**Background**

Parents and nurseries want a free-standing toy workbench for children from three years. It should keep one or two children busy with real hand movements, with nothing electric and nothing that cuts. The child should be able to clamp work, bolt parts together, turn gears, set a clock, work a pretend power saw and draw. The bench comes with toy tools and loose building parts, and needs a place for both.

**Goals**

- Work surface 400 to 520 mm above the floor.
- Clamp work up to 25 mm thick. A hand force of 20 N must grip it with at least 100 N.
- The clock's hands turn separately and stay where the child leaves them, all year round.
- Pieces up to 50 mm high pass under the raised saw. The lowered saw bears a 40 N push.
- The work surface bears a child leaning with 200 N at any point, edges included.
- Loose-part storage carries 40 N, spread out.
- The bench stays upright on a 10 degree slope.

**Constraints**

- Floor space no more than 500 mm wide and 420 mm deep, with the clamp fully open. Height no more than 900 mm, to stand under a window sill.
- Mass no more than 6 kg without packing.
- Indoor use in heated rooms, where humidity changes with the season.
- EN 71-1 applies, for children of three years and over.
- It ships knocked down. An adult puts it together at home with hand tools and no glue.
- 20,000 benches a year.
- The maker is a wooden-toy workshop. Its routers cut from above only, so every face worked on the other side of a board is a second handling.

# The design

## What the child does to the bench

Three loads size the frame: 200 N on the edge of the top, 40 N in the store and 40 N on the saw. For a margin I rate them a quarter higher, at 250, 50 and 50 N. The clamp must turn 20 N of hand force into 100 N. The 6 kg limit makes the bench light, so tipping needs as much care as strength.

## Decisions

**1. Four legs and a ring of aprons.** The top is 450 × 250 mm and stands at 465 mm. Its legs are 30 mm square pine, inside 12 mm plywood aprons 60 mm high. The alternative is two 12 mm side panels, 250 × 450 mm. They weigh 1.8 kg against 1.0 kg for legs and side aprons, which takes the estimated 5.2 kg to the 6 kg limit.

The top is 15 mm plywood resting on aprons and legs. With 200 N in mid-span, a 200 mm strip less its row of holes sees 200 × 226 / 4 = 11.3 N m, or 2.2 MPa. On the front edge, the apron sees 200 × 396 / 4 = 19.8 N m between its leg bolts, or 2.8 MPa.

**2. A shallow top with a backboard.** Four tools and the clock go on an upright 9 mm MDF board, so only three tools lie on the top. The rack's front edge is 195 mm behind the top's front edge, within a child's reach. The price is poor resistance to a push: about 6 N at clock height tips the bench backward. Moving the rear feet back by 90 mm, to the 420 mm limit, would raise that only to about 51 N × 174 / 710 = 12.5 N. I keep the straight frame and ask for a wall behind it. A wall alone stops neither a pull from the front nor a push once the bench has been moved, so the backboard is screwed to the wall through two pine blocks at 725 mm, a little above the clock's centre. The blocks are 30 mm thick, because a play bolt can stand out 25 mm behind the board. A pull of 100 N at the clock puts less than 50 N on each screw. The box holds two 5 × 80 mm wood screws, which reach 41 mm into the wall, and plugs for masonry. The leaflet says that a hollow wall needs its own kind of plug, and that no child may use the bench before it is fixed.

**3. One hole pattern for all building.** Play holes are 13 mm across at a 42 mm pitch along each row, in top, front apron, backboard and strips. The bolts have a 12 mm thread of 3 mm pitch. A standard M12 has a 1.75 mm pitch: it leaves thinner ridges in a wooden nut, and takes seven turns to fill a 12 mm nut where this takes four.

Each bench has 13 bolts, or 260,000 a year, which suits moulded ABS studs in turned beech heads. The stud's own 18 mm flange, or a gear bolt's shoulder, bears on the work. The clamp force therefore doesn't pass through the glue in the head. Two pegs carry the torque.

**4. Gears at the hole pitch.** Two equal gears of eight teeth turn on neighbouring holes. Tip and root radii are 24.5 and 17 mm, which leaves 0.5 mm at 42 mm centres. Each runs on a 15 mm shoulder 10 mm long. The gear is 9 mm thick, so it stays free when the nut is tight. A 12.7 mm spigot centres the bolt in its hole.

**5. A wooden screw for the vise.** A quick eccentric needs a 12.5 mm throw for 25 mm of travel. To hold by itself at a friction of 0.3, it needs a radius of about 12.5 / 0.3 = 42 mm, and an 84 mm disc is too big for a 60 mm apron.

A 20 mm beech screw of 3 mm pitch does better. At a friction of 0.3, thread and hub rim each cost about 3.8 mm of arm, so 20 N on the 59 mm arm of a centred handle gives 20 × 59 / 7.6, or about 150 N. At 0.4 it is still about 115 N. The lead angle is about 3 degrees, so the screw holds by itself.

Two 12 mm guide rods, 80 mm apart, keep the jaw from spinning. A collar on the screw draws the jaw open. It lies 0.5 mm below the gripping face, so all 30 mm of opening are usable.

**6. A saw that falls by its own weight.** A spring would press on fingers, so there is none. The blunt 64 mm disc sits 88 mm from the pivot. Lifted by 45 degrees, it clears the top by 88 × sin 46° − 2 = 61 mm; at 30 degrees it would clear only 44 mm. A steel pin in a curved slot ends the lift, and the posts cover the slot. The guard's tail is round about the pivot and keeps 15 mm over the top at every angle.

A 40 N push down on the nose, 141 mm out, puts 64 N on the disc. Its 6 mm axle spans 7 mm and sees about 5 MPa.

**7. Sprung clock hands.** The two beech hands are 5 mm thick each, and their thickness changes with humidity. A stack that is simply tightened would come loose or bind. A light wave washer of 1.0 mm free height is held at a 0.6 mm gap by a lock nut, and follows the wood. A PTFE washer stops one hand from dragging the other.

**8. A tray between the legs.** Its 3 mm MDF floor lies in grooves all round. With 40 N spread over the 338 × 148 mm floor, bending is 40 × 148 / 8 = 740 N mm, or 1.5 MPa. Four short play bolts hold the tray. They run in beech bushes, because pine holds such a thread poorly.

## Making 20,000 a year

- **Aprons, tray walls, rack, gears, flat tools:** plywood, routed in one set-up. Inside corners are round, and grooves are open to the upper face. Holes in edges, and in the front apron's back, are drilled in a jig.
- **Top, backboard, dial, jaw, saw guard and its cheek:** these need work on both faces and are turned over once.
- **Legs, jaw, strips, wall blocks:** pine, with the grain along the length.
- **Vise screw, hub, balls, bolt heads, nuts, bushes:** beech, turned. Threads are coarse, with blunt crests.
- **Studs and feet:** ABS, injection moulded, with draft; the studs are hollow to even out the wall.
- **Bought:** 12 countersunk M5 bolts with washers and lock nuts, 32 wood screws, the saw's stop pin, the clock's screw, nut and washers, and two wall screws with plugs, which aren't in the model's parts list yet.

## Assembly

In the workshop:

1. Glue studs into bolt heads, and bushes and feet to the legs.
2. Close the tray walls round the floor.
3. Glue and screw the nut block to the front apron. Run in the screw, glue on its stop, then fit jaw, hub, handle and balls.
4. Put the hands on the dial and set the 0.6 mm gap. Glue the wall blocks to the backboard, and fix rack, clock and chalkboard to it.
5. Close the disc into the guard, add pivot, pin and posts, and screw the saw to the top from below.

At home, with a hexagon key, a spanner and a screwdriver, and a drill for the wall:

1. Bolt the tray to the legs.
2. Bolt on the front and rear aprons, and screw on the side aprons.
3. Fit the gears.
4. Screw down the top, then bolt on the backboard.
5. Mark the wall through the backboard's two upper screw holes, drill and plug it, and screw the backboard to it.
6. Hang up four tools, lay the other three on the top, and fill the tray.

## Check against the brief

| Target | Verdict |
|---|---|
| Surface at 400 to 520 mm | Met: 465 mm |
| Clamp 25 mm | Met: 30 mm |
| 100 N from 20 N | To be tested: about 150 N at a friction of 0.3, with the handle centred and the hand on a ball |
| Clock hands stay put | To be tested through a dry and a damp season |
| Humidity, other moving parts | Not shown: the swelling of vise and play nuts is to be worked out against 0.5 mm of running play and 0.6 mm in the threads |
| 50 mm under the saw | Met under the disc: 61 mm. Close to the pivot the guard is lower |
| 40 N on the saw | Met from above: about 5 MPa in the axle, where beech bears about 100 MPa. A sideways push is to be tested |
| 200 N on the top | Strength met: 2.2 MPa in the top, 2.8 MPa in the front apron, against 20 MPa or more for common plywood. Tipping to be tested: at the rear edge the load is 13 mm outside the feet, 2.7 N m against an estimated 4.3 N m |
| 40 N in the store | Met: 1.5 MPa in the floor, against 23 MPa for thin MDF to EN 622-5 |
| Free-standing | Missed: a push of about 6 N at clock height tips it, so it must be fixed to a wall. Open, as told below |
| 10 degree slope | To be tested: estimated 11 degrees, a thin margin |
| 500 × 420 × 900 mm | Met: 450 × 379 × 784 mm, vise open |
| 6 kg | To be weighed: estimated 5.2 kg |
| EN 71-1 | To be tested, with attention to the gear mesh and the falling disc |
| Home assembly with hand tools, without glue | Met for the bench itself. Missed for its wall fixing: a masonry wall takes a power drill. Open, as told below |

Two misses stay open. The brief asks for a free-standing bench, but this one must be fixed to a wall, because of the 6 N push; and that fixing can take a power drill. The buyer has yet to say whether both will do. If not, the backboard must come down and the base grow deeper or heavier, within 420 mm and 6 kg.

Trade-offs I accept:

- The tray floor is no step.
- A gear bolt's shoulder has only 44 mm² of wood under it, so a nut forced with the spanner can dent the apron.
- The glue lap in a bolt head is only 4 mm long; the pegs back it in torque.
- A gear in the apron's fifth hole fouls the vise jaw.
- Backboard and clock together are 381 mm high, which sets the carton's width.

design.py (build123d, millimetres) builds the pieces and their assembly, and ends with product, the parts list, where each made piece names the folder of its shop programs. Its other words: bodies: what moves as one, the first standing still; joins: how the copies of a body hold; joints: a tree, each at 0 in the pose drawn; holds_by: the pair that keeps a setting, or hand, or load; flexible: thin and springy; stops: copies that meet at the end of a range; couples: gears, screws, belts and cables; order: each copy with the way it comes from, and how far; show: about six seconds of the product at work; comes_out: pulls right out; carries: the load of its use; yearly: how many are made in a year; spec: the ratings, loads, sizes and flows of such a product. Part 1 of 2:

FILE: design.py
"""Wooden play workbench with a vise, gears, a clock, a pretend circular saw, tools and a parts tray."""
from math import acos, asin, atan, atan2, cos, degrees, hypot, radians, sin, sqrt, tan

from build123d import *


# Edges and fits
EDGE, FINE_EDGE, CORNER = 1.5, 1, 2  # radius on the edges of a board, of a small one, and at its corners
EASED = 0.7  # an edge that the router can't reach from above is sanded round
INSIDE, DEEP_INSIDE = 2, 3  # least inside corner in thin and in thick boards
RUN, GLUE = 0.5, 0.1  # play of a running fit and of a glued one
SCREW_D, SCREW_HOLE, SCREW_SINK, PILOT = 3, 3.2, 6, 2  # wood screws
LONG_D, LONG_HOLE, LONG_SINK, LONG_PILOT = 3.5, 3.8, 7, 2.4  # the thicker wood screws
BOLT_HOLE, BOLT_HEAD, BOLT_SUNK = 5.5, 11.2, 0.5  # ISO 10642 M5, with its head just under the face
BOLT_SINK = BOLT_HEAD + 2 * BOLT_SUNK

# Play bolts and nuts
GRID, PLAY_HOLE = 42, 13
THREAD_D, LEAD = 12, 3  # a coarse 60 degree thread, as wood needs
THREAD_DEPTH, THREAD_FLAT = 1.3, 0.75  # crest and root are flat for a quarter of the pitch, on bolt and nut
THREAD_GRIP = 1  # by which their ridges overlap; this leaves 0.6 of play on the diameter
FLANK_PLAY = (THREAD_DEPTH - THREAD_GRIP) * tan(radians(30))
HEAD_D, HEAD_H, SLOT_W, SLOT_DEPTH, SHANK_L = 20, 10, 4, 3, 35
SOCKET_D, SOCKET_DEPTH = 16, 5  # a moulded stud sits in the wooden head
PLUG_SIDES, PLUG_BITE = 12, 0.04  # the corners of its plug centre it, and glue fills the flats
FLANGE_D, FLANGE_PROUD, FLANGE_LAND = 18, 0.8, 0.5  # proud of the head, not sunk in it: the stud itself bears on the work
FLANGE_CROWN = 0.1  # draft of its face
PEG_D, PEG_L, PEG_Y, PEG_HOLE_DEPTH = 3.4, 2.5, 5.8, 3  # a peg each side of the slot keys the stud to the head
CORE_D, WIDE_CORE_D, CORE_FLOOR, CORE_DRAFT = 4.5, 8, 3, 0.5  # the stud is hollow
TIP_CHAMFER, TIP_CROWN, LAST_CREST = 1.5, 0.3, 2.4  # the last, from the tip, is where a lying bolt touches
NUT_AF, NUT_T, NUT_SINK = 22, 12, 13.5
SPANNER_AF = NUT_AF + 2 * RUN  # the ring and both open mouths

# Frame
WIDTH, DEPTH, TOP_T, TOP_R = 450, 250, 15, 10
LEG, LEG_H, LEG_R = 30, 450, 2
APRON_H, APRON_T = 60, 12
TOP_Z, APRON_Z = LEG_H + TOP_T, LEG_H - APRON_H / 2
LEG_X, LEG_Y = WIDTH / 2 - APRON_T - LEG / 2, DEPTH / 2 - APRON_T - LEG / 2
FOOT_H = 35
FOOT_DRAFT = 0.5
FOOT_WALL, TENON, TENON_L = 2, 25, 32
LEG_BOLT_DZ, SIDE_SCREW_DZ, SIDE_SCREW_OUT, TOP_SCREW_OUT = 14, 21, 5, 6
SIDE_SCREW_L, TOP_SCREW_L, TOP_BORE_D, TOP_BORE_DEPTH = 30, 35, 12, 8
LEG_BOLTS = [(s * LEG_X, k * LEG_BOLT_DZ) for s in (-1, 1) for k in (-1, 1)]
SIDE_SCREWS = [(s * (LEG_Y + SIDE_SCREW_OUT), k * SIDE_SCREW_DZ) for s in (-1, 1) for k in (-1, 1)]
TOP_SCREWS = [(s * (LEG_X + TOP_SCREW_OUT), k * LEG_Y) for s in (-1, 1) for k in (-1, 1)]
APRON_HOLES = [(i * GRID, 0) for i in range(-3, 2)]
TOP_HOLES = [(-152 + i * GRID, y) for y in (-83, -13) for i in range(6)]
RECESS_W, RECESS_DEPTH, RECESS_RING_R = 10, 2, 12  # faint tool outlines in the worktop, as rings and bars
RECESS_LEFT, RECESS_RIGHT, RECESS_ROWS = 132, 191, (-37, 17)
RECESS_ANGLE = [(RECESS_LEFT, -53), (RECESS_LEFT, -75), (RECESS_RIGHT, -75)]

# Tray
TRAY_Z, TRAY_H, TRAY_T, RAIL_L, TRAY_X = 157, 50, 9, 430, 173.5
FLOOR_T, FLOOR_UP, GROOVE_DEPTH, GROOVE_PLAY = 3, 6, 4, 0.5
HOUSING, HOUSING_PLAY = 3, 0.3  # the ends are housed in the rails
BUSH_D, BUSH_L, TRAY_SHANK_L = 18, 15, 25  # pine takes no thread: the tray's bolts run in beech bushes
LEG_SINK = 15
RAIL_Y = LEG_Y - LEG / 2 - TRAY_T
END_L = 2 * (RAIL_Y + HOUSING)
GROOVE_Y = -TRAY_H / 2 + FLOOR_UP + (FLOOR_T + GROOVE_PLAY) / 2
FLOOR_Z = TRAY_Z - TRAY_H / 2 + FLOOR_UP + FLOOR_T
STRIP_L, STRIP_W, STRIP_T = 156, 26, 6
STRIP_HOLES = [((i - 1.5) * GRID, 0) for i in range(4)]

# Backboard, rack and chalkboard; heights are from the floor
BACK_T, BACK_BOTTOM, BACK_TOP, BACK_R = 9, 403, 745, 90
BACK_HOLES = [(s * (142 + i * GRID), 696 - k * GRID) for s in (-1, 1) for i in range(2) for k in range(3)]
BACK_BOLTS = [(x, 432) for x in (-165, -55, 55, 165)]
WALL_SCREWS, WALL_HOLE, WALL_SINK = [(s * 100, 725) for s in (-1, 1)], 5.5, 10  # 5 mm screws hold the bench to a wall
WALL_BLOCK_L, WALL_BLOCK_W, WALL_BLOCK_T = 40, 30, 30  # keeps the wall clear of a play bolt's end
RACK_L, RACK_W, RACK_T, RACK_Z, RACK_R, RACK_SLOT_DEPTH = 258, 55, 9, 587, 5, 38
RACK_SLOTS = {"hammer": (-100, 22), "wrench": (-39, 34), "spanner": (34, 24), "handsaw": (87, 44)}  # middle, width
RACK_SCREW_X, RACK_SCREW_L = (-72, 0, 56), 25
BRACKET_X, BRACKET_T = 119, 10
BRACKET = [(0, 0), (-47, 0), (-47, -23), (-14, -70), (0, -70)]
BRACKET_SCREW_DOWN = (15, 42)
RACK_SCREWS = ([(x, RACK_Z - RACK_T / 2) for x in RACK_SCREW_X]
               + [(s * BRACKET_X, RACK_Z - RACK_T - down) for s in (-1, 1) for down in BRACKET_SCREW_DOWN])
CHALK, CHALK_T, CHALK_R, CHALK_HOLE_Y = 110, 6, 4, 40

# Clock
CLOCK_Z, DIAL_T, DIAL_ROOT_R, DIAL_TIP_R, LOBES, LOBE_R, LOBE_BLEND = 710, 9, 62, 74, 12, 10.5, 4
TICK_R, TICK_W, TICK_DEPTH, HOUR_TICK, MINUTE_TICK = 55, 1, 0.6, 6, 3
HAND_T, HAND_W, HAND_TAIL, HAND_POINT, MINUTE_L, HOUR_L = 5, 14, 12, 17, 35, 27
ARBOR_D, ARBOR_L, ARBOR_HOLE = 4, 25, 4.3  # the hands turn on an ISO 7380 M4
NUT_BORE_D, NUT_BORE_DEPTH = 13, 4  # room for its lock nut and a socket spanner
WASHER_D, WASHER_T, WAVE_GAP = 9, 0.8, 0.6  # the lock nut sets the gap, and so the friction
WAVE_T, WAVE_FREE = 0.15, 1  # a light spring washer follows the hands as their wood shrinks and swells
DIAL_SCREWS, DIAL_SCREW_L = [(-30, 20), (30, 20), (0, -40)], 15  # the dial is glued on, and these draw it tight
CLOCK_SCREWS = [(x, CLOCK_Z + z) for x, z in DIAL_SCREWS]

# Gears
TEETH, GEAR_T, GEAR_ROOT_R, GEAR_TIP_R, GEAR_TURN = 8, 9, 17, 24.5, -12
TOOTH_ANGLE, TOOTH_R = 18, 2.8  # clock teeth, with radial flanks and round tips, which don't butt
SHOULDER_D, SHOULDER_L = 15, GEAR_T + 2 * RUN  # the gear stays free when its nut is tight
SPIGOT_D, SPIGOT_L = 12.7, 5  # centres the bolt in its hole, which keeps the gears in mesh
PLAIN_L = SHOULDER_L + SPIGOT_L

# Vise
VISE_X, JAW_L, JAW_H, JAW_T = 120, 120, 59, 15
OPENING = 30
GUIDE_X, JAW_BORE_D, JAW_BORE_DEPTH, JAW_BORE_SINK = 40, 13, 6, 15
GUIDE_D, GUIDE_L, GUIDE_SOCKET, GUIDE_SCREW_L = 12, 72, 4, 25
VISE_D, JOURNAL_D, COLLAR_D, COLLAR_T = 20, 20, 28, 5
COLLAR_ROOM = COLLAR_T + 2 * RUN  # the collar lies in the jaw, under its gripping face
RELIEF, RELIEF_DEPTH = 6, 1.4  # neck behind the thread
BLOCK_L, BLOCK_H, BLOCK_T = 106, 40, 18  # leaves room for a play nut under the nearest hole of the worktop
BLOCK_SCREWS, BLOCK_SCREW_L = [(s * 24, k * 10) for s in (-1, 1) for k in (-1, 1)], 25
STOP_D, STOP_BORE, STOP_T = 32, 16, 18  # a ring, glued against a shoulder on the screw's end
HUB_D, HUB_L, HUB_CROSS = 30, 45, 27
ROD_D, BALL_D, BALL_SPAN, BALL_FLAT, HANDLE_TILT, HANDLE_OFF = 10, 30, 118, 13.5, 12, 16
HUB_BORE_DEPTH, BALL_SOCKET = 40, 16  # the handle passes through hub and screw, and keys them
VISE_END = APRON_T + BLOCK_T + OPENING + STOP_T
JOURNAL_END = JAW_T + HUB_BORE_DEPTH  # it bottoms in the hub, which sets the jaw's end play
VISE_THREAD_TOP = LEAD * (HANDLE_TILT / 360 - 1) + FLANK_PLAY  # the flanks bear when the jaw is shut
ROD_L = BALL_SPAN + 2 * (BALL_SOCKET - BALL_FLAT)
HANDLE_PLAY = BALL_SPAN / 2 - BALL_FLAT - HUB_D / 2

# Circular saw; the guard is drawn about its pivot
SAW_X, PIVOT_Y = -195, 191
PIVOT_H, PIVOT_D, PIVOT_SOCKET = 30, 8, 8
POST_L, POST_H, POST_T, POST_R = 50, 51, 12, 9  # one each side of the guard
POST_SCREW_DY, POST_SCREW_L = 13, 35
GUARD_T, BOSS_R, DOME_R = 27, 19, 32
CHEEK_T, CHEEK_R = 10, 42  # let into the guard's far side, over the disc
GUARD_NOSE, GUARD_BROW, GUARD_PEAK = (-141, -3), (-137, 36), (-111, 84)
GUARD_BACK, GUARD_BELLY = (24, 20), [(-71, 7), (-104, 9), (-131, -3)]
TAIL_R, TAIL_L = 15, 29  # round about the pivot: a finger always has 15 of room over the worktop
SAW_LIFT, PIN_D, PIN_L, PIN_UP = 45, 6, 40, 13  # a pin ends the lift, in a slot that the posts cover
SLOT_SPARE = 4  # degrees, so that the saw comes to rest on its disc
DISC_D, DISC_T, DISC_Y = 64, 6, -88
DISC_CLEAR, AXLE_D, AXLE_SOCKET = 2, 6, 6
DISC_AT, DISC_ROOM = (DISC_Y, DISC_D / 2 - PIVOT_H), DISC_T + 2 * RUN
DISC_FLOOR = GUARD_T - CHEEK_T - DISC_ROOM
POST_GAP = GUARD_T + 2 * RUN
PIVOT_L, AXLE_L = POST_GAP + 2 * PIVOT_SOCKET, DISC_ROOM + 2 * AXLE_SOCKET
PIN_SOCKET = (PIN_L - POST_GAP) / 2 + RUN
POST_X = (SAW_X - RUN - POST_T / 2, SAW_X - RUN + POST_GAP + POST_T / 2)
POST_SCREWS = [(x, PIVOT_Y - DEPTH / 2 + k * POST_SCREW_DY) for x in POST_X for k in (-1, 1)]

# Tools
TOOL_T = 9
SHAFT_SOCKET, BIT_SOCKET, GRIP_SOCKET = 20, 16, 25
HAMMER_D, HAMMER_L, SHAFT_D, SHAFT_L = 30, 44, 12, 124
WRENCH_R, WRENCH_NECK, WRENCH_END_R, WRENCH_L = 26.5, 20, 13.5, 74
SPANNER_R, SPANNER_NECK, RING_R, SPANNER_L = 25.5, 19, 24.5, 110
MOUTH_TIP, MOUTH_SIDE, MOUTH_ROOT = 20, 5, -3
HANDSAW_GRIP = [(-27, 0), (40, 0), (47, 48), (32, 58), (-27, 44)]
HANDSAW_GRIP_R, HANDSAW_WINDOW_R, HANDSAW_TOOTH_R = 8, 7, 10
HANDSAW_WINDOW = [(-13, 12), (26, 13), (32, 43), (-13, 32)]
HANDSAW_BLADE = [(-20, 0), (-20, -102), (1, -102), (2, -94), (9, -85), (7, -70), (14, -57), (10, -43), (19, -28), (16, -12), (21, 0)]
DRILL_T, DRILL_WINDOW, DRILL_WINDOW_Y = 20, (25, 10), 16
DRILL = [(-22, 0), (19, 0), (24, 6), (60, 6), (60, 26), (22, 26), (22, 47), (16, 53), (16, 60), (9, 65), (9, 74),
         (-9, 74), (-9, 65), (-16, 60), (-16, 53), (-22, 47)]
DRILL_NOSE = max(y for _, y in DRILL)
DRILL_CAP, BIT_D, BIT_L = [(-16, 0), (-2, -5), (12, 0)], 8, 56
GRIP_L, GRIP_R, GRIP_WAIST, WAIST_R = 63, 17, (9.5, 52), 6
BEAD_D, BEAD_L, BEAD_R = 24, 7, 2.5
BLADE_D, BLADE_L, BLADE_TIP, BLADE_TAPER = 12, 80, 3, 35  # short enough to stand between two of the tray's bolts
STOCK_L, STOCK_W, STOCK_T, RULE_L, RULE_W, RULE_T, RULE_LAP = 63, 20, 15, 125, 25, 6, 11

# Where the loose things hang and lie
HUNG_Y = {"hammer": 210, "wrench": 219, "spanner": 224, "handsaw": 213}
DRILL_AT, DRIVER_AT, SQUARE_AT, BLADE_ROLL = (-105, 63), (-3, 68), (88, 81), -15
STRIPS_AT, GEARS_AT = [(-54, 185), (-90, 158)], [(77, 172), (17, 137)]
NUTS_AT = [(108, 149), (129, 131), (153, 142), (95, 75), (122, 82), (150, 72)]
STANDING_BOLT_AT, LYING_BOLTS_AT = (137, 175), [(52, 140, 0), (-62, 117, -80), (-142, 104, 0)]  # x, y, turn
SPARE_GEAR_BOLTS_AT = [(-40, 75, -90), (35, 78, -90)]

# Depths of the pilot holes
SIDE_PILOT = SIDE_SCREW_L - APRON_T + 1
TOP_PILOT = TOP_SCREW_L - TOP_T + TOP_BORE_DEPTH + 0.5
BLOCK_PILOT = BLOCK_SCREW_L - BLOCK_T + 1
RACK_PILOT = RACK_SCREW_L - BACK_T + 1
DIAL_PILOT = DIAL_SCREW_L - BACK_T + 0.5
GUIDE_PILOT = GUIDE_SCREW_L - JAW_T + JAW_BORE_DEPTH + GUIDE_SOCKET + 1
POST_PILOT = POST_SCREW_L - TOP_T + 1

UP = (Align.CENTER, Align.CENTER, Align.MIN)
DOWN = (Align.CENTER, Align.CENTER, Align.MAX)


def round_edges(part, radius=EDGE, sides=(0, -1)):
    """Rounds the edges of a board's underside (0) and top (-1)."""
    levels = part.edges().group_by(Axis.Z)
    fillet([edge for side in sides for edge in levels[side]], radius)


def soften(part, radius=EDGE):
    """A board that is routed from its top alone."""
    round_edges(part, radius, sides=[-1])
    round_edges(part, EASED, sides=[0])


def corners(plan):
    """The vertices of a sketch at which its outline kinks."""
    def ways(v):
        return [e.tangent_at(0) if (e @ 0 - Vector(v)).length < 1e-4 else -e.tangent_at(1) for e in plan.edges()
                if min((e @ t - Vector(v)).length for t in (0, 1)) < 1e-4]
    return [v for v in plan.vertices() if len(w := ways(v)) == 2 and w[0].get_angle(w[1]) < 179]


def face_at(z, down=False):
    """A face of a board to drill from; an underside keeps its x and mirrors its y."""
    return Location((0, 0, z), (180 if down else 0, 0, 0))


def mirrored(points):
    return [(x, -y) for x, y in points]


def cut_thread(d, top, bottom, inside=False):
    """A right-hand play thread; its groove ends on the +x side at z = top, and runs out below bottom."""
    crest, way = (d / 2 - THREAD_GRIP, 1) if inside else (d / 2, -1)
    root, clear = crest + way * THREAD_DEPTH, crest - way * 0.1
    half = THREAD_FLAT / 2 + abs(clear - root) * tan(radians(30))
    with BuildPart(mode=Mode.PRIVATE) as turn:
        with BuildSketch(Plane.XZ):
            Polygon((root, -THREAD_FLAT / 2), (clear, -half), (clear, half), (root, THREAD_FLAT / 2), align=None)
        sweep(path=Edge.make_helix(LEAD, LEAD, crest), is_frenet=True)
    for i in range(int((top - bottom) / LEAD) + 2):
        add(Pos(0, 0, top - (i + 1) * LEAD) * turn.part, mode=Mode.SUBTRACT)


def bore_and_thread(d, length, *faces):
    """A nut's thread, right through, with a countersink in each of these faces."""
    Hole(d / 2 - THREAD_GRIP)
    for face in faces:
        with Locations(face):
            CounterSinkHole(d / 2 - THREAD_GRIP, NUT_SINK / 2, counter_sink_angle=90)
    cut_thread(d, length + LEAD, 0, inside=True)


# Frame

def make_leg(hand):
    """Its shoulder stands on the rim of the foot; its outer faces look to -y and, by hand, to -x or +x."""
    with BuildPart() as leg:
        with BuildSketch(Plane.XY.offset(FOOT_H)):
            RectangleRounded(LEG, LEG, LEG_R)
        extrude(amount=LEG_H - FOOT_H)
        with Locations((0, 0, FOOT_H)):
            Box(TENON, TENON, TENON_L, align=DOWN)
        with Locations(Plane.XZ.offset(LEG / 2)):
            with Locations((0, APRON_Z - LEG_BOLT_DZ), (0, APRON_Z + LEG_BOLT_DZ)):
                Hole(BOLT_HOLE / 2)
            with Locations((0, TRAY_Z)):
                CounterSinkHole(PLAY_HOLE / 2, LEG_SINK / 2, counter_sink_angle=90)
        with Locations(back(0, LEG / 2, TRAY_Z)):
            Hole((BUSH_D + GLUE) / 2, BUSH_L)
        with Locations(*[Plane((hand * LEG / 2, -SIDE_SCREW_OUT, APRON_Z + k * SIDE_SCREW_DZ), z_dir=(hand, 0, 0)) for k in (-1, 1)]):
            Hole(PILOT / 2, SIDE_PILOT)
        with Locations((hand * TOP_SCREW_OUT, 0, LEG_H)):
            Hole(LONG_PILOT / 2, TOP_PILOT)
    return leg.part


def make_leg_bush():
    with BuildPart() as bush:
        Cylinder(BUSH_D / 2, BUSH_L, align=UP)
        bore_and_thread(THREAD_D, BUSH_L, face_at(BUSH_L))
    return bush.part


def make_foot():
    with BuildPart() as foot:
        with BuildSketch(Plane.XY.offset(FOOT_H)):
            RectangleRounded(LEG, LEG, LEG_R)
        extrude(amount=-FOOT_H, taper=FOOT_DRAFT)
        round_edges(foot, FINE_EDGE, sides=[0])
        with BuildSketch(Plane.XY.offset(FOOT_H)):
            RectangleRounded(LEG - 2 * FOOT_WALL, LEG - 2 * FOOT_WALL, FINE_EDGE)
        extrude(amount=FOOT_WALL - FOOT_H, taper=FOOT_DRAFT, mode=Mode.SUBTRACT)
        fillet(foot.edges().filter_by_position(Axis.Z, FOOT_WALL - 0.1, FOOT_WALL + 0.1), 0.6)
    return foot.part


def make_worktop():
    with BuildPart() as top:
        with BuildSketch() as plan:
            Rectangle(WIDTH, DEPTH)
            fillet(plan.vertices().group_by(Axis.Y)[0], TOP_R)
            fillet(plan.vertices().group_by(Axis.Y)[-1], CORNER)
        extrude(amount=TOP_T)
        round_edges(top)
        with BuildSketch(Plane.XY.offset(TOP_T)):
            for y in RECESS_ROWS:
                with Locations((RECESS_RIGHT, y)):
                    Circle(RECESS_RING_R + RECESS_W / 2)
                    Circle(RECESS_RING_R - RECESS_W / 2, mode=Mode.SUBTRACT)
            for a, b in recess_lines():
                SlotCenterPoint((Vector(a) + Vector(b)) / 2, b, RECESS_W)
        extrude(amount=-RECESS_DEPTH, mode=Mode.SUBTRACT)
        with Locations(face_at(TOP_T)):
            with Locations(*TOP_HOLES):
                Hole(PLAY_HOLE / 2)
            with Locations(*TOP_SCREWS):
                Hole(TOP_BORE_D / 2, TOP_BORE_DEPTH)
        with Locations(*[(x, y, TOP_T - TOP_BORE_DEPTH) for x, y in TOP_SCREWS]):
            CounterSinkHole(LONG_HOLE / 2, LONG_SINK / 2, counter_sink_angle=90)
        with Locations(face_at(0, down=True)), Locations(*mirrored(POST_SCREWS)):
            CounterSinkHole(LONG_HOLE / 2, LONG_SINK / 2, counter_sink_angle=90)
    return top.part


def recess_lines():
    shanks = [((RECESS_LEFT, y), (RECESS_RIGHT - RECESS_RING_R - 1, y)) for y in RECESS_ROWS]
    return shanks + list(zip(RECESS_ANGLE, RECESS_ANGLE[1:]))


def make_apron(length):
    with BuildPart() as apron:
        with BuildSketch():
            RectangleRounded(length, APRON_H, CORNER)
        extrude(amount=APRON_T)
        round_edges(apron, sides=[-1])
    return apron.part


def make_front_apron():
    with BuildPart() as apron:
        add(make_apron(WIDTH))
        with Locations(face_at(APRON_T)):
            with Locations(*LEG_BOLTS):
                CounterSinkHole(BOLT_HOLE / 2, BOLT_SINK / 2, counter_sink_angle=90)
            with Locations(*APRON_HOLES):
                Hole(PLAY_HOLE / 2)
            with Locations((VISE_X, 0)):
                Hole(VISE_D / 2 + RUN)
            with Locations((VISE_X - GUIDE_X, 0), (VISE_X + GUIDE_X, 0)):
                Hole(PLAY_HOLE / 2)
        with Locations(face_at(0, down=True)), Locations(*[(VISE_X + x, y) for x, y in BLOCK_SCREWS]):
            Hole(PILOT / 2, BLOCK_PILOT)
    return apron.part

def make_rear_apron():
    with BuildPart() as apron:
        add(make_apron(WIDTH))
        with Locations(face_at(APRON_T)):
            with Locations(*LEG_BOLTS):
                CounterSinkHole(BOLT_HOLE / 2, BOLT_SINK / 2, counter_sink_angle=90)
            with Locations(*[(x, z - APRON_Z) for x, z in BACK_BOLTS]):
                Hole(BOLT_HOLE / 2)
    return apron.part


def make_side_apron():
    with BuildPart() as apron:
        add(make_apron(DEPTH - 2 * APRON_T))
        with Locations(face_at(APRON_T)), Locations(*SIDE_SCREWS):
            CounterSinkHole(SCREW_HOLE / 2, SCREW_SINK / 2, counter_sink_angle=90)
    return apron.part

# Tray

def make_tray_wall(length):
    with BuildPart() as wall:
        with BuildSketch():
            RectangleRounded(length, TRAY_H, CORNER)
        extrude(amount=TRAY_T)
        soften(wall)
        with Locations((0, GROOVE_Y, TRAY_T)):
            Box(length, FLOOR_T + GROOVE_PLAY, GROOVE_DEPTH, align=DOWN, mode=Mode.SUBTRACT)
    return wall.part


def make_tray_rail():
    with BuildPart() as rail:
        add(make_tray_wall(RAIL_L))
        with Locations((-TRAY_X, 0, TRAY_T), (TRAY_X, 0, TRAY_T)):
            Box(TRAY_T + HOUSING_PLAY, TRAY_H, HOUSING, align=DOWN, mode=Mode.SUBTRACT)
        with Locations((-LEG_X, 0, TRAY_T), (LEG_X, 0, TRAY_T)):
            Hole(PLAY_HOLE / 2)
    return rail.part


def make_tray_end():
    return make_tray_wall(END_L)


def make_tray_floor():
    reach = GROOVE_DEPTH - GROOVE_PLAY
    with BuildPart() as floor:
        Box(2 * (TRAY_X - TRAY_T / 2 + reach), 2 * (RAIL_Y + reach), FLOOR_T, align=UP)
    return floor.part


# Backboard and what hangs on it

def make_backboard():
    with BuildPart() as board:
        with BuildSketch() as plan:
            with Locations((0, (BACK_TOP + BACK_BOTTOM) / 2)):
                Rectangle(WIDTH, BACK_TOP - BACK_BOTTOM)
            fillet(plan.vertices().group_by(Axis.Y)[-1], BACK_R)
            fillet(plan.vertices().group_by(Axis.Y)[0], CORNER)
        extrude(amount=BACK_T)
        round_edges(board)
        with Locations(face_at(0, down=True)):
            with Locations(*mirrored(BACK_HOLES)):
                Hole(PLAY_HOLE / 2)
            with Locations((0, -CLOCK_Z)):
                Hole(NUT_BORE_D / 2)
            with Locations(*mirrored(BACK_BOLTS)):
                CounterSinkHole(BOLT_HOLE / 2, BOLT_SINK / 2, counter_sink_angle=90)
            with Locations(*mirrored(RACK_SCREWS + CLOCK_SCREWS)):
                CounterSinkHole(SCREW_HOLE / 2, SCREW_SINK / 2, counter_sink_angle=90)
        with Locations(face_at(BACK_T)), Locations(*WALL_SCREWS):
            CounterSinkHole(WALL_HOLE / 2, WALL_SINK / 2, counter_sink_angle=90)
    return board.part


def make_wall_block():
    with BuildPart() as block:
        with BuildSketch():
            RectangleRounded(WALL_BLOCK_L, WALL_BLOCK_W, CORNER)
        extrude(amount=WALL_BLOCK_T)
        round_edges(block, FINE_EDGE, sides=[-1])
        Hole(WALL_HOLE / 2)
    return block.part


def make_rack():
    with BuildPart() as rack:
        with BuildSketch() as plan:
            Rectangle(RACK_L, RACK_W, align=(Align.CENTER, Align.MAX))
            for x, width in RACK_SLOTS.values():
                with Locations((x, -RACK_W)):
                    RectangleRounded(width, 2 * RACK_SLOT_DEPTH, RACK_R, mode=Mode.SUBTRACT)
            fillet(plan.vertices().group_by(Axis.Y)[0], RACK_R)
            fillet(plan.vertices().group_by(Axis.Y)[-1], CORNER)
        extrude(amount=RACK_T)
        soften(rack)
        with Locations(*[Plane((x, 0, RACK_T / 2), z_dir=(0, 1, 0)) for x in RACK_SCREW_X]):
            Hole(PILOT / 2, RACK_PILOT)
    return rack.part


def make_bracket():
    with BuildPart() as bracket:
        with BuildSketch() as plan:
            Polygon(*BRACKET, align=None)
            fillet([v for v in plan.vertices() if v.X < 0 and v.Y < 0], CORNER)
        extrude(amount=BRACKET_T)
        with Locations(*[Plane((0, -down, BRACKET_T / 2), z_dir=(1, 0, 0)) for down in BRACKET_SCREW_DOWN]):
            Hole(PILOT / 2, RACK_PILOT)
    return bracket.part


def make_chalkboard():
    with BuildPart() as board:
        with BuildSketch():
            RectangleRounded(CHALK, CHALK, CHALK_R)
        extrude(amount=CHALK_T)
        round_edges(board, sides=[-1])
        with Locations((0, CHALK_HOLE_Y, CHALK_T)):
            Hole(PLAY_HOLE / 2)
    return board.part


def make_dial():
    with BuildPart() as dial:
        with BuildSketch() as plan:
            Circle(DIAL_ROOT_R)
            with PolarLocations(DIAL_TIP_R - LOBE_R, LOBES):
                Circle(LOBE_R)
            fillet([v for v in plan.vertices() if hypot(v.X, v.Y) < DIAL_ROOT_R + 1], LOBE_BLEND)
        extrude(amount=DIAL_T)
        round_edges(dial, sides=[-1])
        with BuildSketch(Plane.XY.offset(DIAL_T)):
            with PolarLocations(TICK_R, 60):
                SlotOverall(MINUTE_TICK, TICK_W)
            with PolarLocations(TICK_R, 12):
                SlotOverall(HOUR_TICK, TICK_W)
        extrude(amount=-TICK_DEPTH, mode=Mode.SUBTRACT)
        with Locations(face_at(0, down=True)):
            CounterBoreHole(ARBOR_HOLE / 2, NUT_BORE_D / 2, NUT_BORE_DEPTH)
            with Locations(*mirrored(DIAL_SCREWS)):
                Hole(PILOT / 2, DIAL_PILOT)
    return dial.part


def make_hand(length):
    half = HAND_W / 2
    with BuildPart() as hand:
        with BuildSketch() as plan:
            Polygon((-half, -HAND_TAIL), (half, -HAND_TAIL), (half, length - HAND_POINT), (0, length + 2), (-half, length - HAND_POINT), align=None)
            fillet(plan.vertices(), EDGE)
            Circle(ARBOR_HOLE / 2, mode=Mode.SUBTRACT)
        extrude(amount=HAND_T)
    return hand.part


# Gears, play bolts and building parts

def make_gear():
    with BuildPart() as gear:
        with BuildSketch(mode=Mode.PRIVATE) as tooth:
            half = GEAR_TIP_R * tan(radians(TOOTH_ANGLE / 2))
            Polygon((0, 0), (GEAR_TIP_R, -half), (GEAR_TIP_R, half), align=None)
            fillet(tooth.vertices().group_by(Axis.X)[-1], TOOTH_R)
        with BuildSketch() as plan:
            Circle(GEAR_ROOT_R)
            with PolarLocations(0, TEETH):
                add(tooth.sketch)
            fillet([v for v in plan.vertices() if hypot(v.X, v.Y) < GEAR_ROOT_R + 0.1], INSIDE)
        extrude(amount=GEAR_T)
        soften(gear)
        Hole((SHOULDER_D + RUN) / 2)
    return gear.part


def make_bolt_head():
    """The rim of its socket is at z = 0; the mouth is chamfered clear of the stud's flange."""
    with BuildPart() as head:
        Cylinder(HEAD_D / 2, HEAD_H, align=UP)
        round_edges(head, sides=[-1])
        with Locations(face_at(0, down=True)):
            Hole(SOCKET_D / 2, SOCKET_DEPTH)
        chamfer(head.faces().sort_by(Axis.Z)[0].inner_wires()[0].edges(), (FLANGE_D - SOCKET_D) / 2)
        with Locations((0, -PEG_Y, SOCKET_DEPTH), (0, PEG_Y, SOCKET_DEPTH)):
            Cylinder((PEG_D + GLUE) / 2, PEG_HOLE_DEPTH, align=UP, mode=Mode.SUBTRACT)
        with Locations((0, 0, HEAD_H)):
            Box(HEAD_D, SLOT_W, SLOT_DEPTH, align=DOWN, mode=Mode.SUBTRACT)
    return head.part


def stud_core(length, for_gear=False):
    with BuildPart() as core:
        for d, end in ((CORE_D, length), (WIDE_CORE_D, SHOULDER_L * for_gear)):
            with BuildSketch(Plane.XY.offset(SOCKET_DEPTH)):
                Circle(d / 2)
            extrude(amount=CORE_FLOOR - end - SOCKET_DEPTH, taper=CORE_DRAFT)
    return core.part


def make_stud(length=SHANK_L, for_gear=False):
    """Threaded up to its flange, or to the shoulder and spigot that a gear needs; either takes the nut's pull. It points to -z."""
    r, rim, plain = THREAD_D / 2, FLANGE_D / 2, PLAIN_L * for_gear
    seat = [(SPIGOT_D / 2, -plain), (SPIGOT_D / 2, -SHOULDER_L), (SHOULDER_D / 2, -SHOULDER_L), (SHOULDER_D / 2, 0)] * for_gear
    tip = [(0, -length), (r - TIP_CHAMFER, TIP_CROWN - length), (r, TIP_CROWN + TIP_CHAMFER - length)]
    with BuildPart() as stud:
        with BuildSketch(Plane.XZ):
            Polygon(*tip, (r, -plain), *seat, (0, 0), align=None)
        revolve()
        cut_thread(THREAD_D, -plain - LEAD / 2, -length)
        if not for_gear:
            with BuildSketch(Plane.XZ.shift_origin((0, 0, -FLANGE_PROUD))):
                Polygon((0, 0), (PLAY_HOLE / 2, 0), (rim, FLANGE_CROWN), (rim, FLANGE_LAND), (r, FLANGE_LAND + rim - r), align=None)
            revolve()
        with BuildSketch():
            RegularPolygon(SOCKET_D / 2 + PLUG_BITE, PLUG_SIDES, rotation=180 / PLUG_SIDES)
        extrude(amount=SOCKET_DEPTH)
        with Locations((0, -PEG_Y, SOCKET_DEPTH), (0, PEG_Y, SOCKET_DEPTH)):
            Cylinder(PEG_D / 2, PEG_L, align=UP)
        add(stud_core(length, for_gear), mode=Mode.SUBTRACT)
    return stud.part


def make_play_nut():
    with BuildPart() as nut:
        with BuildSketch() as plan:
            RegularPolygon(NUT_AF / 2, 6, major_radius=False)
            fillet(plan.vertices(), FINE_EDGE)
        extrude(amount=NUT_T)
        round_edges(nut, EASED)
        bore_and_thread(THREAD_D, NUT_T, face_at(NUT_T), face_at(0, down=True))
    return nut.part


def make_strip():
    with BuildPart() as strip:
        with BuildSketch():
            RectangleRounded(STRIP_L, STRIP_W, CORNER)
        extrude(amount=STRIP_T)
        soften(strip, FINE_EDGE)
        with Locations(*STRIP_HOLES):
            Hole(PLAY_HOLE / 2)
    return strip.part


# Vise

def make_jaw():
    with BuildPart() as jaw:
        with BuildSketch():
            RectangleRounded(JAW_L, JAW_H, CORNER)
        extrude(amount=JAW_T)
        round_edges(jaw, sides=[-1])
        with Locations(face_at(0, down=True)):
            CounterBoreHole((JOURNAL_D + RUN) / 2, COLLAR_D / 2 + RUN, COLLAR_ROOM)
        with GridLocations(2 * GUIDE_X, 0, 2, 1):
            with Locations(face_at(JAW_T)):
                CounterSinkHole(JAW_BORE_D / 2, JAW_BORE_SINK / 2, JAW_BORE_DEPTH, counter_sink_angle=90)
            with Locations(face_at(JAW_T - JAW_BORE_DEPTH)):
                CounterSinkHole(LONG_HOLE / 2, LONG_SINK / 2, counter_sink_angle=90)
            with Locations(face_at(0, down=True)):
                Hole((GUIDE_D + GLUE) / 2, GUIDE_SOCKET)
    return jaw.part


def make_dowel(d, length):
    with BuildPart() as dowel:
        Cylinder(d / 2, length, align=UP)
    return dowel.part


def make_guide_rod():
    with BuildPart() as rod:
        Cylinder(GUIDE_D / 2, GUIDE_L, align=DOWN)
        Hole(LONG_PILOT / 2, GUIDE_PILOT)
    return rod.part


def make_vise_nut():
    with BuildPart() as block:
        with BuildSketch():
            SlotOverall(BLOCK_L, BLOCK_H)
        extrude(amount=BLOCK_T)
        bore_and_thread(VISE_D, BLOCK_T)
        with GridLocations(2 * GUIDE_X, 0, 2, 1):
            Hole((GUIDE_D + RUN) / 2)
        with Locations(face_at(BLOCK_T)), Locations(*BLOCK_SCREWS):
            CounterSinkHole(SCREW_HOLE / 2, SCREW_SINK / 2, counter_sink_angle=90)
    return block.part


def make_vise_screw():
    """z = 0 is the jaw's back; the collar inside the jaw draws it open."""
    r, root, shoulder = VISE_D / 2, VISE_D / 2 - RELIEF_DEPTH, STOP_T - VISE_END
    spigot, journal, collar = (STOP_BORE - GLUE) / 2, (JOURNAL_D - GLUE) / 2, COLLAR_D / 2
    with BuildPart() as screw:
        with BuildSketch(Plane.XZ):
            Polygon((0, -VISE_END), (spigot, -VISE_END), (spigot, shoulder), (root, shoulder), (r, shoulder + RELIEF_DEPTH),
                    (r, RUN - RELIEF), (root, RUN - RELIEF), (root, RUN), (collar, RUN), (collar, RUN + COLLAR_T),
                    (journal, RUN + COLLAR_T), (journal, JOURNAL_END), (0, JOURNAL_END), align=None)
        revolve()
        cut_thread(VISE_D, VISE_THREAD_TOP, shoulder)
        with Locations(Plane.YZ), Locations((0, JAW_T + HUB_CROSS)):
            Hole((ROD_D + RUN) / 2)
    return screw.part


def make_vise_stop():
    with BuildPart() as stop:
        Cylinder(STOP_D / 2, STOP_T, align=UP)
        Hole(STOP_BORE / 2)
    return stop.part


def make_hub():
    with BuildPart() as hub:
        Cylinder(HUB_D / 2, HUB_L, align=UP)
        round_edges(hub, sides=[-1])
        with Locations(face_at(0, down=True)):
            Hole(JOURNAL_D / 2, HUB_BORE_DEPTH)
        with Locations(Plane.YZ), Locations((0, HUB_CROSS)):
            Hole((ROD_D + RUN) / 2)
    return hub.part


def make_ball():
    with BuildPart() as ball:
        Sphere(BALL_D / 2)
        split(bisect_by=Plane.XY.offset(BALL_FLAT), keep=Keep.BOTTOM)
        with Locations(face_at(BALL_FLAT)):
            Hole((ROD_D + GLUE) / 2, BALL_SOCKET)
    return ball.part


# Circular saw

def make_post():
    with BuildPart() as post:
        with BuildSketch() as plan:
            Rectangle(POST_L, POST_H, align=(Align.CENTER, Align.MIN))
            fillet(plan.vertices().group_by(Axis.Y)[-1], POST_R)
            fillet(plan.vertices().group_by(Axis.Y)[0], CORNER)
        extrude(amount=POST_T)
        soften(post)
        with Locations((0, PIVOT_H, POST_T)):
            Hole((PIVOT_D + GLUE) / 2, PIVOT_SOCKET)
        with Locations((0, PIVOT_H + PIN_UP, POST_T)):
            Hole((PIN_D + GLUE) / 2, PIN_SOCKET)
        with Locations(*[Plane((k * POST_SCREW_DY, 0, POST_T / 2), z_dir=(0, -1, 0)) for k in (-1, 1)]):
            Hole(LONG_PILOT / 2, POST_PILOT)
    return post.part


def guard_outline():
    with BuildSketch() as plan:
        with BuildLine():
            Polyline(GUARD_NOSE, *GUARD_BELLY[::-1], (-TAIL_L, -TAIL_R), (0, -TAIL_R))
            tail = CenterArc((0, 0), TAIL_R, -90, 90 + degrees(atan2(*GUARD_BACK[::-1]) - acos(TAIL_R / hypot(*GUARD_BACK))))
            Polyline(tail @ 1, GUARD_BACK, GUARD_PEAK)
            ThreePointArc(GUARD_PEAK, GUARD_BROW, GUARD_NOSE)
        make_face()
        fillet(plan.vertices().sort_by(Axis.Y)[-1], DOME_R)
        with Locations(DISC_AT):
            Circle(BOSS_R)
        fillet(corners(plan), DEEP_INSIDE)
    return plan.sketch


def make_guard():
    with BuildPart() as guard:
        extrude(guard_outline(), GUARD_T)
        round_edges(guard)
        Hole((PIVOT_D + RUN) / 2)
        with BuildSketch():
            with BuildLine(mode=Mode.PRIVATE):
                swing = CenterArc((0, 0), PIN_UP, 90 - SLOT_SPARE, SLOT_SPARE + SAW_LIFT - degrees(RUN / 2 / PIN_UP))
            SlotArc(swing, PIN_D + RUN)
        extrude(amount=GUARD_T, mode=Mode.SUBTRACT)
        with Locations((*DISC_AT, GUARD_T)):
            Hole(CHEEK_R + GLUE, CHEEK_T)
            Hole(DISC_D / 2 + DISC_CLEAR, CHEEK_T + DISC_ROOM)
            Hole((AXLE_D + GLUE) / 2, CHEEK_T + DISC_ROOM + AXLE_SOCKET)
    return guard.part


def make_cheek():
    with BuildPart() as cheek:
        with BuildSketch() as plan:
            add(guard_outline())
            with Locations(DISC_AT):
                Circle(CHEEK_R, mode=Mode.INTERSECT)
            fillet(corners(plan), CORNER)
        extrude(amount=CHEEK_T)
        round_edges(cheek, sides=[-1])
        with Locations(DISC_AT), Locations(face_at(0, down=True)):
            Hole((AXLE_D + GLUE) / 2, AXLE_SOCKET)
    return cheek.part


def make_disc():
    with BuildPart() as disc:
        Cylinder(DISC_D / 2, DISC_T, align=UP)
        soften(disc, FINE_EDGE)
        Hole((AXLE_D + RUN) / 2)
    return disc.part


# Tools

def make_hammer_head():
    with BuildPart() as head:
        Cylinder(HAMMER_D / 2, HAMMER_L)
        round_edges(head, CORNER)
        with Locations(Plane.YZ.offset(HAMMER_D / 2)):
            Hole((SHAFT_D + GLUE) / 2, SHAFT_SOCKET)
    return head.part


def mouth():
    """What is cut from a round head to leave two open jaws."""
    right = [(SPANNER_AF / 2, MOUTH_SIDE), (SPANNER_AF / 2, MOUTH_TIP), (WRENCH_R, MOUTH_TIP), (WRENCH_R, 2 * MOUTH_TIP)]
    return [(0, MOUTH_ROOT), *right, *[(-x, y) for x, y in reversed(right)]]


def make_wrench():
    with BuildPart() as wrench:
        with BuildSketch() as plan:
            Circle(WRENCH_R)
            Polygon((-WRENCH_NECK / 2, -WRENCH_R / 2), (-WRENCH_END_R, -WRENCH_L - WRENCH_END_R), (WRENCH_END_R, -WRENCH_L - WRENCH_END_R),
                    (WRENCH_NECK / 2, -WRENCH_R / 2), align=None)
            fillet(plan.vertices().group_by(Axis.Y)[0], WRENCH_END_R - 1)
            Polygon(*mouth(), align=None, mode=Mode.SUBTRACT)
            fillet(corners(plan), INSIDE)
        extrude(amount=TOOL_T)
        soften(wrench)
    return wrench.part

def make_spanner():
    with BuildPart() as spanner:
        with BuildSketch() as plan:
            Circle(SPANNER_R)
            Rectangle(SPANNER_NECK, SPANNER_L, align=(Align.CENTER, Align.MAX))
            Polygon(*mouth(), align=None, mode=Mode.SUBTRACT)
            with Locations((0, -SPANNER_L)):
                Circle(RING_R)
                RegularPolygon(SPANNER_AF / 2, 6, major_radius=False, rotation=30, mode=Mode.SUBTRACT)
            fillet(corners(plan), INSIDE)
        extrude(amount=TOOL_T)
        soften(spanner)
    return spanner.part


def make_handsaw():
    with BuildPart() as saw:
        with BuildSketch(mode=Mode.PRIVATE) as window:
            Polygon(*HANDSAW_WINDOW, align=None)
            fillet(window.vertices(), HANDSAW_WINDOW_R)
        with BuildSketch(mode=Mode.PRIVATE) as blade:
            Polygon(*HANDSAW_BLADE, align=None)
            fillet([v for v in blade.vertices() if -90 < v.Y < 0], HANDSAW_TOOTH_R)
        with BuildSketch() as plan:
            Polygon(*HANDSAW_GRIP, align=None)
            fillet([v for v in plan.vertices() if v.X > 0 or v.Y > 0], HANDSAW_GRIP_R)
            add(blade.sketch)
            add(window.sketch, mode=Mode.SUBTRACT)
            fillet(corners(plan), INSIDE)
        extrude(amount=TOOL_T)
        soften(saw)
    return saw.part

def make_drill():
    with BuildPart() as drill:
        with BuildSketch() as plan:
            Polygon(*DRILL, align=None)
            with BuildLine():
                cap = ThreePointArc(*DRILL_CAP)
                Line(cap @ 1, cap @ 0)
            make_face()
            fillet(corners(plan), DEEP_INSIDE)
            with Locations((0, DRILL_WINDOW_Y)):
                RectangleRounded(*DRILL_WINDOW, 4, mode=Mode.SUBTRACT)
        extrude(amount=DRILL_T)
        soften(drill)
        with Locations(Plane((0, DRILL_NOSE, DRILL_T / 2), z_dir=(0, 1, 0))):
            Hole((BIT_D + GLUE) / 2, BIT_SOCKET)
    return drill.part


def grip_section():
    """Half of the screwdriver's handle: a ball end, a waist and a bead."""
    with BuildSketch() as half:
        with BuildLine():
            ball = CenterArc((0, GRIP_R), GRIP_R, -90, 102)
            Polyline(ball @ 1, GRIP_WAIST, (BEAD_D / 2, GRIP_L - BEAD_L), (BEAD_D / 2, GRIP_L), (0, GRIP_L), (0, 0))
        make_face()
        fillet([v for v in half.vertices() if v.X > 0 and v.Y > GRIP_WAIST[1]], BEAD_R)
        fillet(half.vertices().sort_by_distance(GRIP_WAIST)[0], WAIST_R)
    return half.sketch


def make_grip():
    with BuildPart() as grip:
        revolve(Plane.XZ * grip_section())
        with Locations(face_at(GRIP_L)):
            Hole((BLADE_D + GLUE) / 2, GRIP_SOCKET)
    return grip.part


def make_blade():
    with BuildPart() as blade:
        Cylinder(BLADE_D / 2, BLADE_L, align=UP)
        with BuildSketch(Plane.YZ):
            Polygon((BLADE_TIP / 2, BLADE_L), (BLADE_D / 2, BLADE_L - BLADE_TAPER), (BLADE_D, BLADE_L), align=None)
            mirror(about=Plane.YZ)
        extrude(amount=BLADE_D, both=True, mode=Mode.SUBTRACT)
    return blade.part


def make_square_stock():
    with BuildPart() as stock:
        with BuildSketch():
            RectangleRounded(STOCK_L, STOCK_W, CORNER, align=(Align.MAX, Align.MIN))
        extrude(amount=STOCK_T)
        soften(stock, FINE_EDGE)
        with Locations((0, STOCK_W / 2, STOCK_T / 2)):
            Box(2 * RULE_LAP, STOCK_W, RULE_T + GLUE, mode=Mode.SUBTRACT)
    return stock.part


def make_square_blade():
    with BuildPart() as rule:
        with BuildSketch():
            RectangleRounded(RULE_W, RULE_L, 1, align=(Align.MIN, Align.MIN))
        extrude(amount=RULE_T)
    return rule.part


# Bought hardware

def make_wood_screw(d, length):
    with BuildPart() as screw:
        with BuildSketch(Plane.XZ):
            Polygon((0, 0), (0, -length), (0.1, -length), (d / 2, 1.2 * d - length), (d / 2, -d / 2), (d, 0), align=None)
        revolve()
        for turn in (0, 90):
            Box(d, d / 5, d / 4, rotation=(0, 0, turn), align=DOWN, mode=Mode.SUBTRACT)
    return screw.part


def make_frame_bolt(length):
    with BuildPart() as bolt:
        with BuildSketch(Plane.XZ):
            Polygon((0, 0), (0, -length), (2.5, -length), (2.5, -3.1), (BOLT_HEAD / 2, 0), align=None)
        revolve()
        with BuildSketch():
            RegularPolygon(1.5, 6, major_radius=False)
        extrude(amount=-2, mode=Mode.SUBTRACT)
    return bolt.part


def make_lock_nut(d, across, hexagon, height):
    with BuildPart() as nut:
        with BuildSketch():
            RegularPolygon(across / 2, 6, major_radius=False)
        extrude(amount=hexagon)
        Cylinder(0.45 * across, height, align=UP)
        Hole(d / 2)
    return nut.part


def make_washer(bore, d, t):
    with BuildPart() as washer:
        Cylinder(d / 2, t, align=UP)
        Hole(bore / 2)
    return washer.part


def make_wave_washer():
    """One wave, pressed down from its free height to the gap: its rim stands on the dial, and its crown presses on the hour hand."""
    rise = WAVE_GAP - WAVE_T
    bend = ((WASHER_D / 2) ** 2 + rise ** 2) / (2 * rise)
    with BuildPart() as washer:
        with BuildSketch(Plane.XZ), Locations((0, rise - bend)):
            Circle(bend + WAVE_T)
            Circle(bend, mode=Mode.SUBTRACT)
        extrude(amount=WASHER_D, both=True)
        Cylinder(WASHER_D / 2, WASHER_D, mode=Mode.INTERSECT)
        Hole(ARBOR_HOLE / 2)
    return washer.part


def make_clock_screw():
    with BuildPart() as screw:
        with BuildSketch(Plane.XZ):
            with BuildLine():
                Polyline((1.5, 2.2), (0, 2.2), (0, -ARBOR_L), (ARBOR_D / 2, -ARBOR_L), (ARBOR_D / 2, 0), (3.8, 0), (3.8, 0.3))
                RadiusArc((1.5, 2.2), (3.8, 0.3), 4.2)
            make_face()
        revolve()
        with BuildSketch(Plane.XY.offset(2.2)):
            RegularPolygon(1.25, 6, major_radius=False)
        extrude(amount=-1.3, mode=Mode.SUBTRACT)
    return screw.part


# Places: a piece's +z looks to the front, the back, the right, the left or the floor

def front(x, y, z, turn=0):
    return Location((x, y, z), (90, 0, turn))


def back(x, y, z):
    return Location(Plane((x, y, z), x_dir=(-1, 0, 0), z_dir=(0, 1, 0)))


def side(way, x, y, z):
    return Location(Plane((x, y, z), x_dir=(0, way, 0), z_dir=(way, 0, 0)))


def hung(tool, radius):
    """A round-headed tool that sits on the rounded edges of its slot."""
    x, width = RACK_SLOTS[tool]
    return front(x, HUNG_Y[tool], RACK_Z - EDGE + sqrt((radius + EDGE) ** 2 - (width / 2 + EDGE) ** 2))


def lying(x, y, turn):
    """A play bolt that lies on the rim of its head and on its tip."""
    tilt = atan((HEAD_D - THREAD_D) / 2 / (SHANK_L - LAST_CREST))
    return Location((x, y, FLOOR_Z + HEAD_D / 2 * cos(tilt)), (0, 0, turn)) * Rot(degrees(tilt) - 90, 0, 0)


def screwed(z):
    """Where a tight nut sits on a bolt: it has turned with the thread, until the flanks bear."""
    return Location((0, 0, z), (0, 0, 360 * (z + FLANK_PLAY) / LEAD))


def lean(run, rise, drop):
    """The angle at which a point, run along and rise below a line, comes down to drop below it."""
    return degrees(asin(drop / hypot(run, rise)) - atan2(rise, run))


MID_Y = DEPTH / 2
HUB_Y = -JAW_T - HUB_CROSS
HOUR_Y = DEPTH - DIAL_T - WAVE_GAP
MINUTE_Y = HOUR_Y - HAND_T - WASHER_T
GEAR_X = [x for x, _ in APRON_HOLES[:2]]
CHALK_X, CHALK_Z = BACK_HOLES[0]
HANDLE_WAY = [cos(radians(HANDLE_TILT)), 0, sin(radians(HANDLE_TILT))]
DRIVER_TILT = lean(GRIP_L - BEAD_R - GRIP_R, BEAD_D / 2 - BEAD_R, GRIP_R - BEAD_R)
RULE_Z = (STOCK_T - RULE_T) / 2
SQUARE_TILT = lean(RULE_L - STOCK_W + EASED, EASED - RULE_Z, EASED)
TRAY_BOLTS = [(s * LEG_X, MID_Y + k * (RAIL_Y - FLANGE_PROUD), TRAY_Z) for k in (-1, 1) for s in (-1, 1)]

if __name__ == "__main__":
    vise = front(VISE_X, 0, APRON_Z, HANDLE_TILT)
    handle = vise * Location((-HANDLE_OFF, 0, -HUB_Y), (0, 90, 0))
    saw = side(1, SAW_X, PIVOT_Y, TOP_Z + PIVOT_H)
    hammer = Location((RACK_SLOTS["hammer"][0], HUNG_Y["hammer"], RACK_Z + HAMMER_D / 2))
    drill = Location((*DRILL_AT, TOP_Z))
    driver = Location((*DRIVER_AT, TOP_Z + GRIP_R), (-90 - DRIVER_TILT, 0, 0)) * Pos(0, 0, -GRIP_R)
    square = Location((*SQUARE_AT, TOP_Z + EASED), (-SQUARE_TILT, 0, 0)) * Pos(0, EASED - STOCK_W, -EASED)
    left_leg, right_leg, foot, side_apron = make_leg(-1), make_leg(1), make_foot(), make_side_apron()
    rail, end, bracket, post, guide, ball = make_tray_rail(), make_tray_end(), make_bracket(), make_post(), make_guide_rod(), make_ball()
    gear, head, nut, bush, strip = make_gear(), make_bolt_head(), make_play_nut(), make_leg_bush(), make_strip()
    wall_block = make_wall_block()
    stud, gear_stud, tray_stud = make_stud(), make_stud(for_gear=True), make_stud(TRAY_SHANK_L)
    tray_bolts = [back(*at) for at in TRAY_BOLTS[:2]] + [front(*at, 45) for at in TRAY_BOLTS[2:]]
    chalk_bolt = front(CHALK_X, DEPTH - CHALK_T - FLANGE_PROUD, CHALK_Z, 60)
    gear_bolts = [front(x, -SHOULDER_L, APRON_Z, turn) for x, turn in zip(GEAR_X, (100, 90))]
    standing_bolt = Location((*STANDING_BOLT_AT, FLOOR_Z + HEAD_H), (180, 0, 0))
    lying_bolts, spare_gear_bolts = [lying(*at) for at in LYING_BOLTS_AT], [lying(*at) for at in SPARE_GEAR_BOLTS_AT]
    leg_bolt, back_bolt, lock_nut, washer = make_frame_bolt(50), make_frame_bolt(30), make_lock_nut(5, 8, 4.7, 6.2), make_washer(5.3, 10, 1)
    screw_3x30, screw_3x25, screw_3x15 = (make_wood_screw(SCREW_D, n) for n in (SIDE_SCREW_L, RACK_SCREW_L, DIAL_SCREW_L))
    long_screw, jaw_screw = make_wood_screw(LONG_D, TOP_SCREW_L), make_wood_screw(LONG_D, GUIDE_SCREW_L)
    clock_washer, clock_seat = make_washer(ARBOR_HOLE, WASHER_D, WASHER_T), back(0, DEPTH - NUT_BORE_DEPTH, CLOCK_Z)
    inner = APRON_T + LEG
    nut_seats = ([back(x, inner, APRON_Z + z) for x, z in LEG_BOLTS] + [front(x, DEPTH - inner, APRON_Z + z) for x, z in LEG_BOLTS]
                 + [front(x, DEPTH - APRON_T, z) for x, z in BACK_BOLTS])
    assembly = Compound(children=[
        Location((-LEG_X, MID_Y - LEG_Y, 0)) * left_leg,  # Left-hand leg-1
        Location((LEG_X, MID_Y + LEG_Y, 0), (0, 0, 180)) * left_leg,  # Left-hand leg-2
        Location((LEG_X, MID_Y - LEG_Y, 0)) * right_leg,  # Right-hand leg-1
        Location((-LEG_X, MID_Y + LEG_Y, 0), (0, 0, 180)) * right_leg,  # Right-hand leg-2
        *[Location((s * LEG_X, MID_Y + k * LEG_Y, 0)) * foot for s, k in ((-1, -1), (1, 1), (1, -1), (-1, 1))],  # Foot
        front(0, APRON_T, APRON_Z) * make_front_apron(),  # Front apron-1
        back(0, DEPTH - APRON_T, APRON_Z) * make_rear_apron(),  # Rear apron-1
        *[side(s, s * (WIDTH / 2 - APRON_T), MID_Y, APRON_Z) * side_apron for s in (-1, 1)],  # Side apron
        Location((0, MID_Y, LEG_H)) * make_worktop(),  # Worktop-1
        front(0, DEPTH + BACK_T, 0) * make_backboard(),  # Backboard-1
        *[back(x, DEPTH + BACK_T, z) * wall_block for x, z in WALL_SCREWS],  # Wall block
        *[front(x, BOLT_SUNK, APRON_Z + z) * leg_bolt for x, z in LEG_BOLTS],  # Leg bolt
        *[back(x, DEPTH - BOLT_SUNK, APRON_Z + z) * leg_bolt for x, z in LEG_BOLTS],  # Leg bolt
        *[back(x, DEPTH + BACK_T - BOLT_SUNK, z) * back_bolt for x, z in BACK_BOLTS],  # Backboard bolt
        *[seat * washer for seat in nut_seats],  # Washer
        *[seat * Pos(0, 0, 1) * lock_nut for seat in nut_seats],  # Lock nut
        *[side(s, s * WIDTH / 2, MID_Y + y, APRON_Z + z) * screw_3x30 for s in (-1, 1) for y, z in SIDE_SCREWS],  # Apron screw
        *[Location((x, MID_Y + y, TOP_Z - TOP_BORE_DEPTH)) * long_screw for x, y in TOP_SCREWS],  # Worktop screw

        back(0, inner, TRAY_Z) * rail,  # Tray rail-1
        front(0, DEPTH - inner, TRAY_Z) * rail,  # Tray rail-2
        *[side(-s, s * (TRAY_X + TRAY_T / 2), MID_Y, TRAY_Z) * end for s in (-1, 1)],  # Tray end
        Location((0, MID_Y, FLOOR_Z - FLOOR_T)) * make_tray_floor(),  # Tray floor-1
        *[bolt * screwed(-FLANGE_PROUD - TRAY_T - BUSH_L) * bush for bolt in tray_bolts],  # Leg bush
        *[bolt * tray_stud for bolt in tray_bolts],  # Tray bolt stud
        *[bolt * head for bolt in tray_bolts],  # Grey bolt head
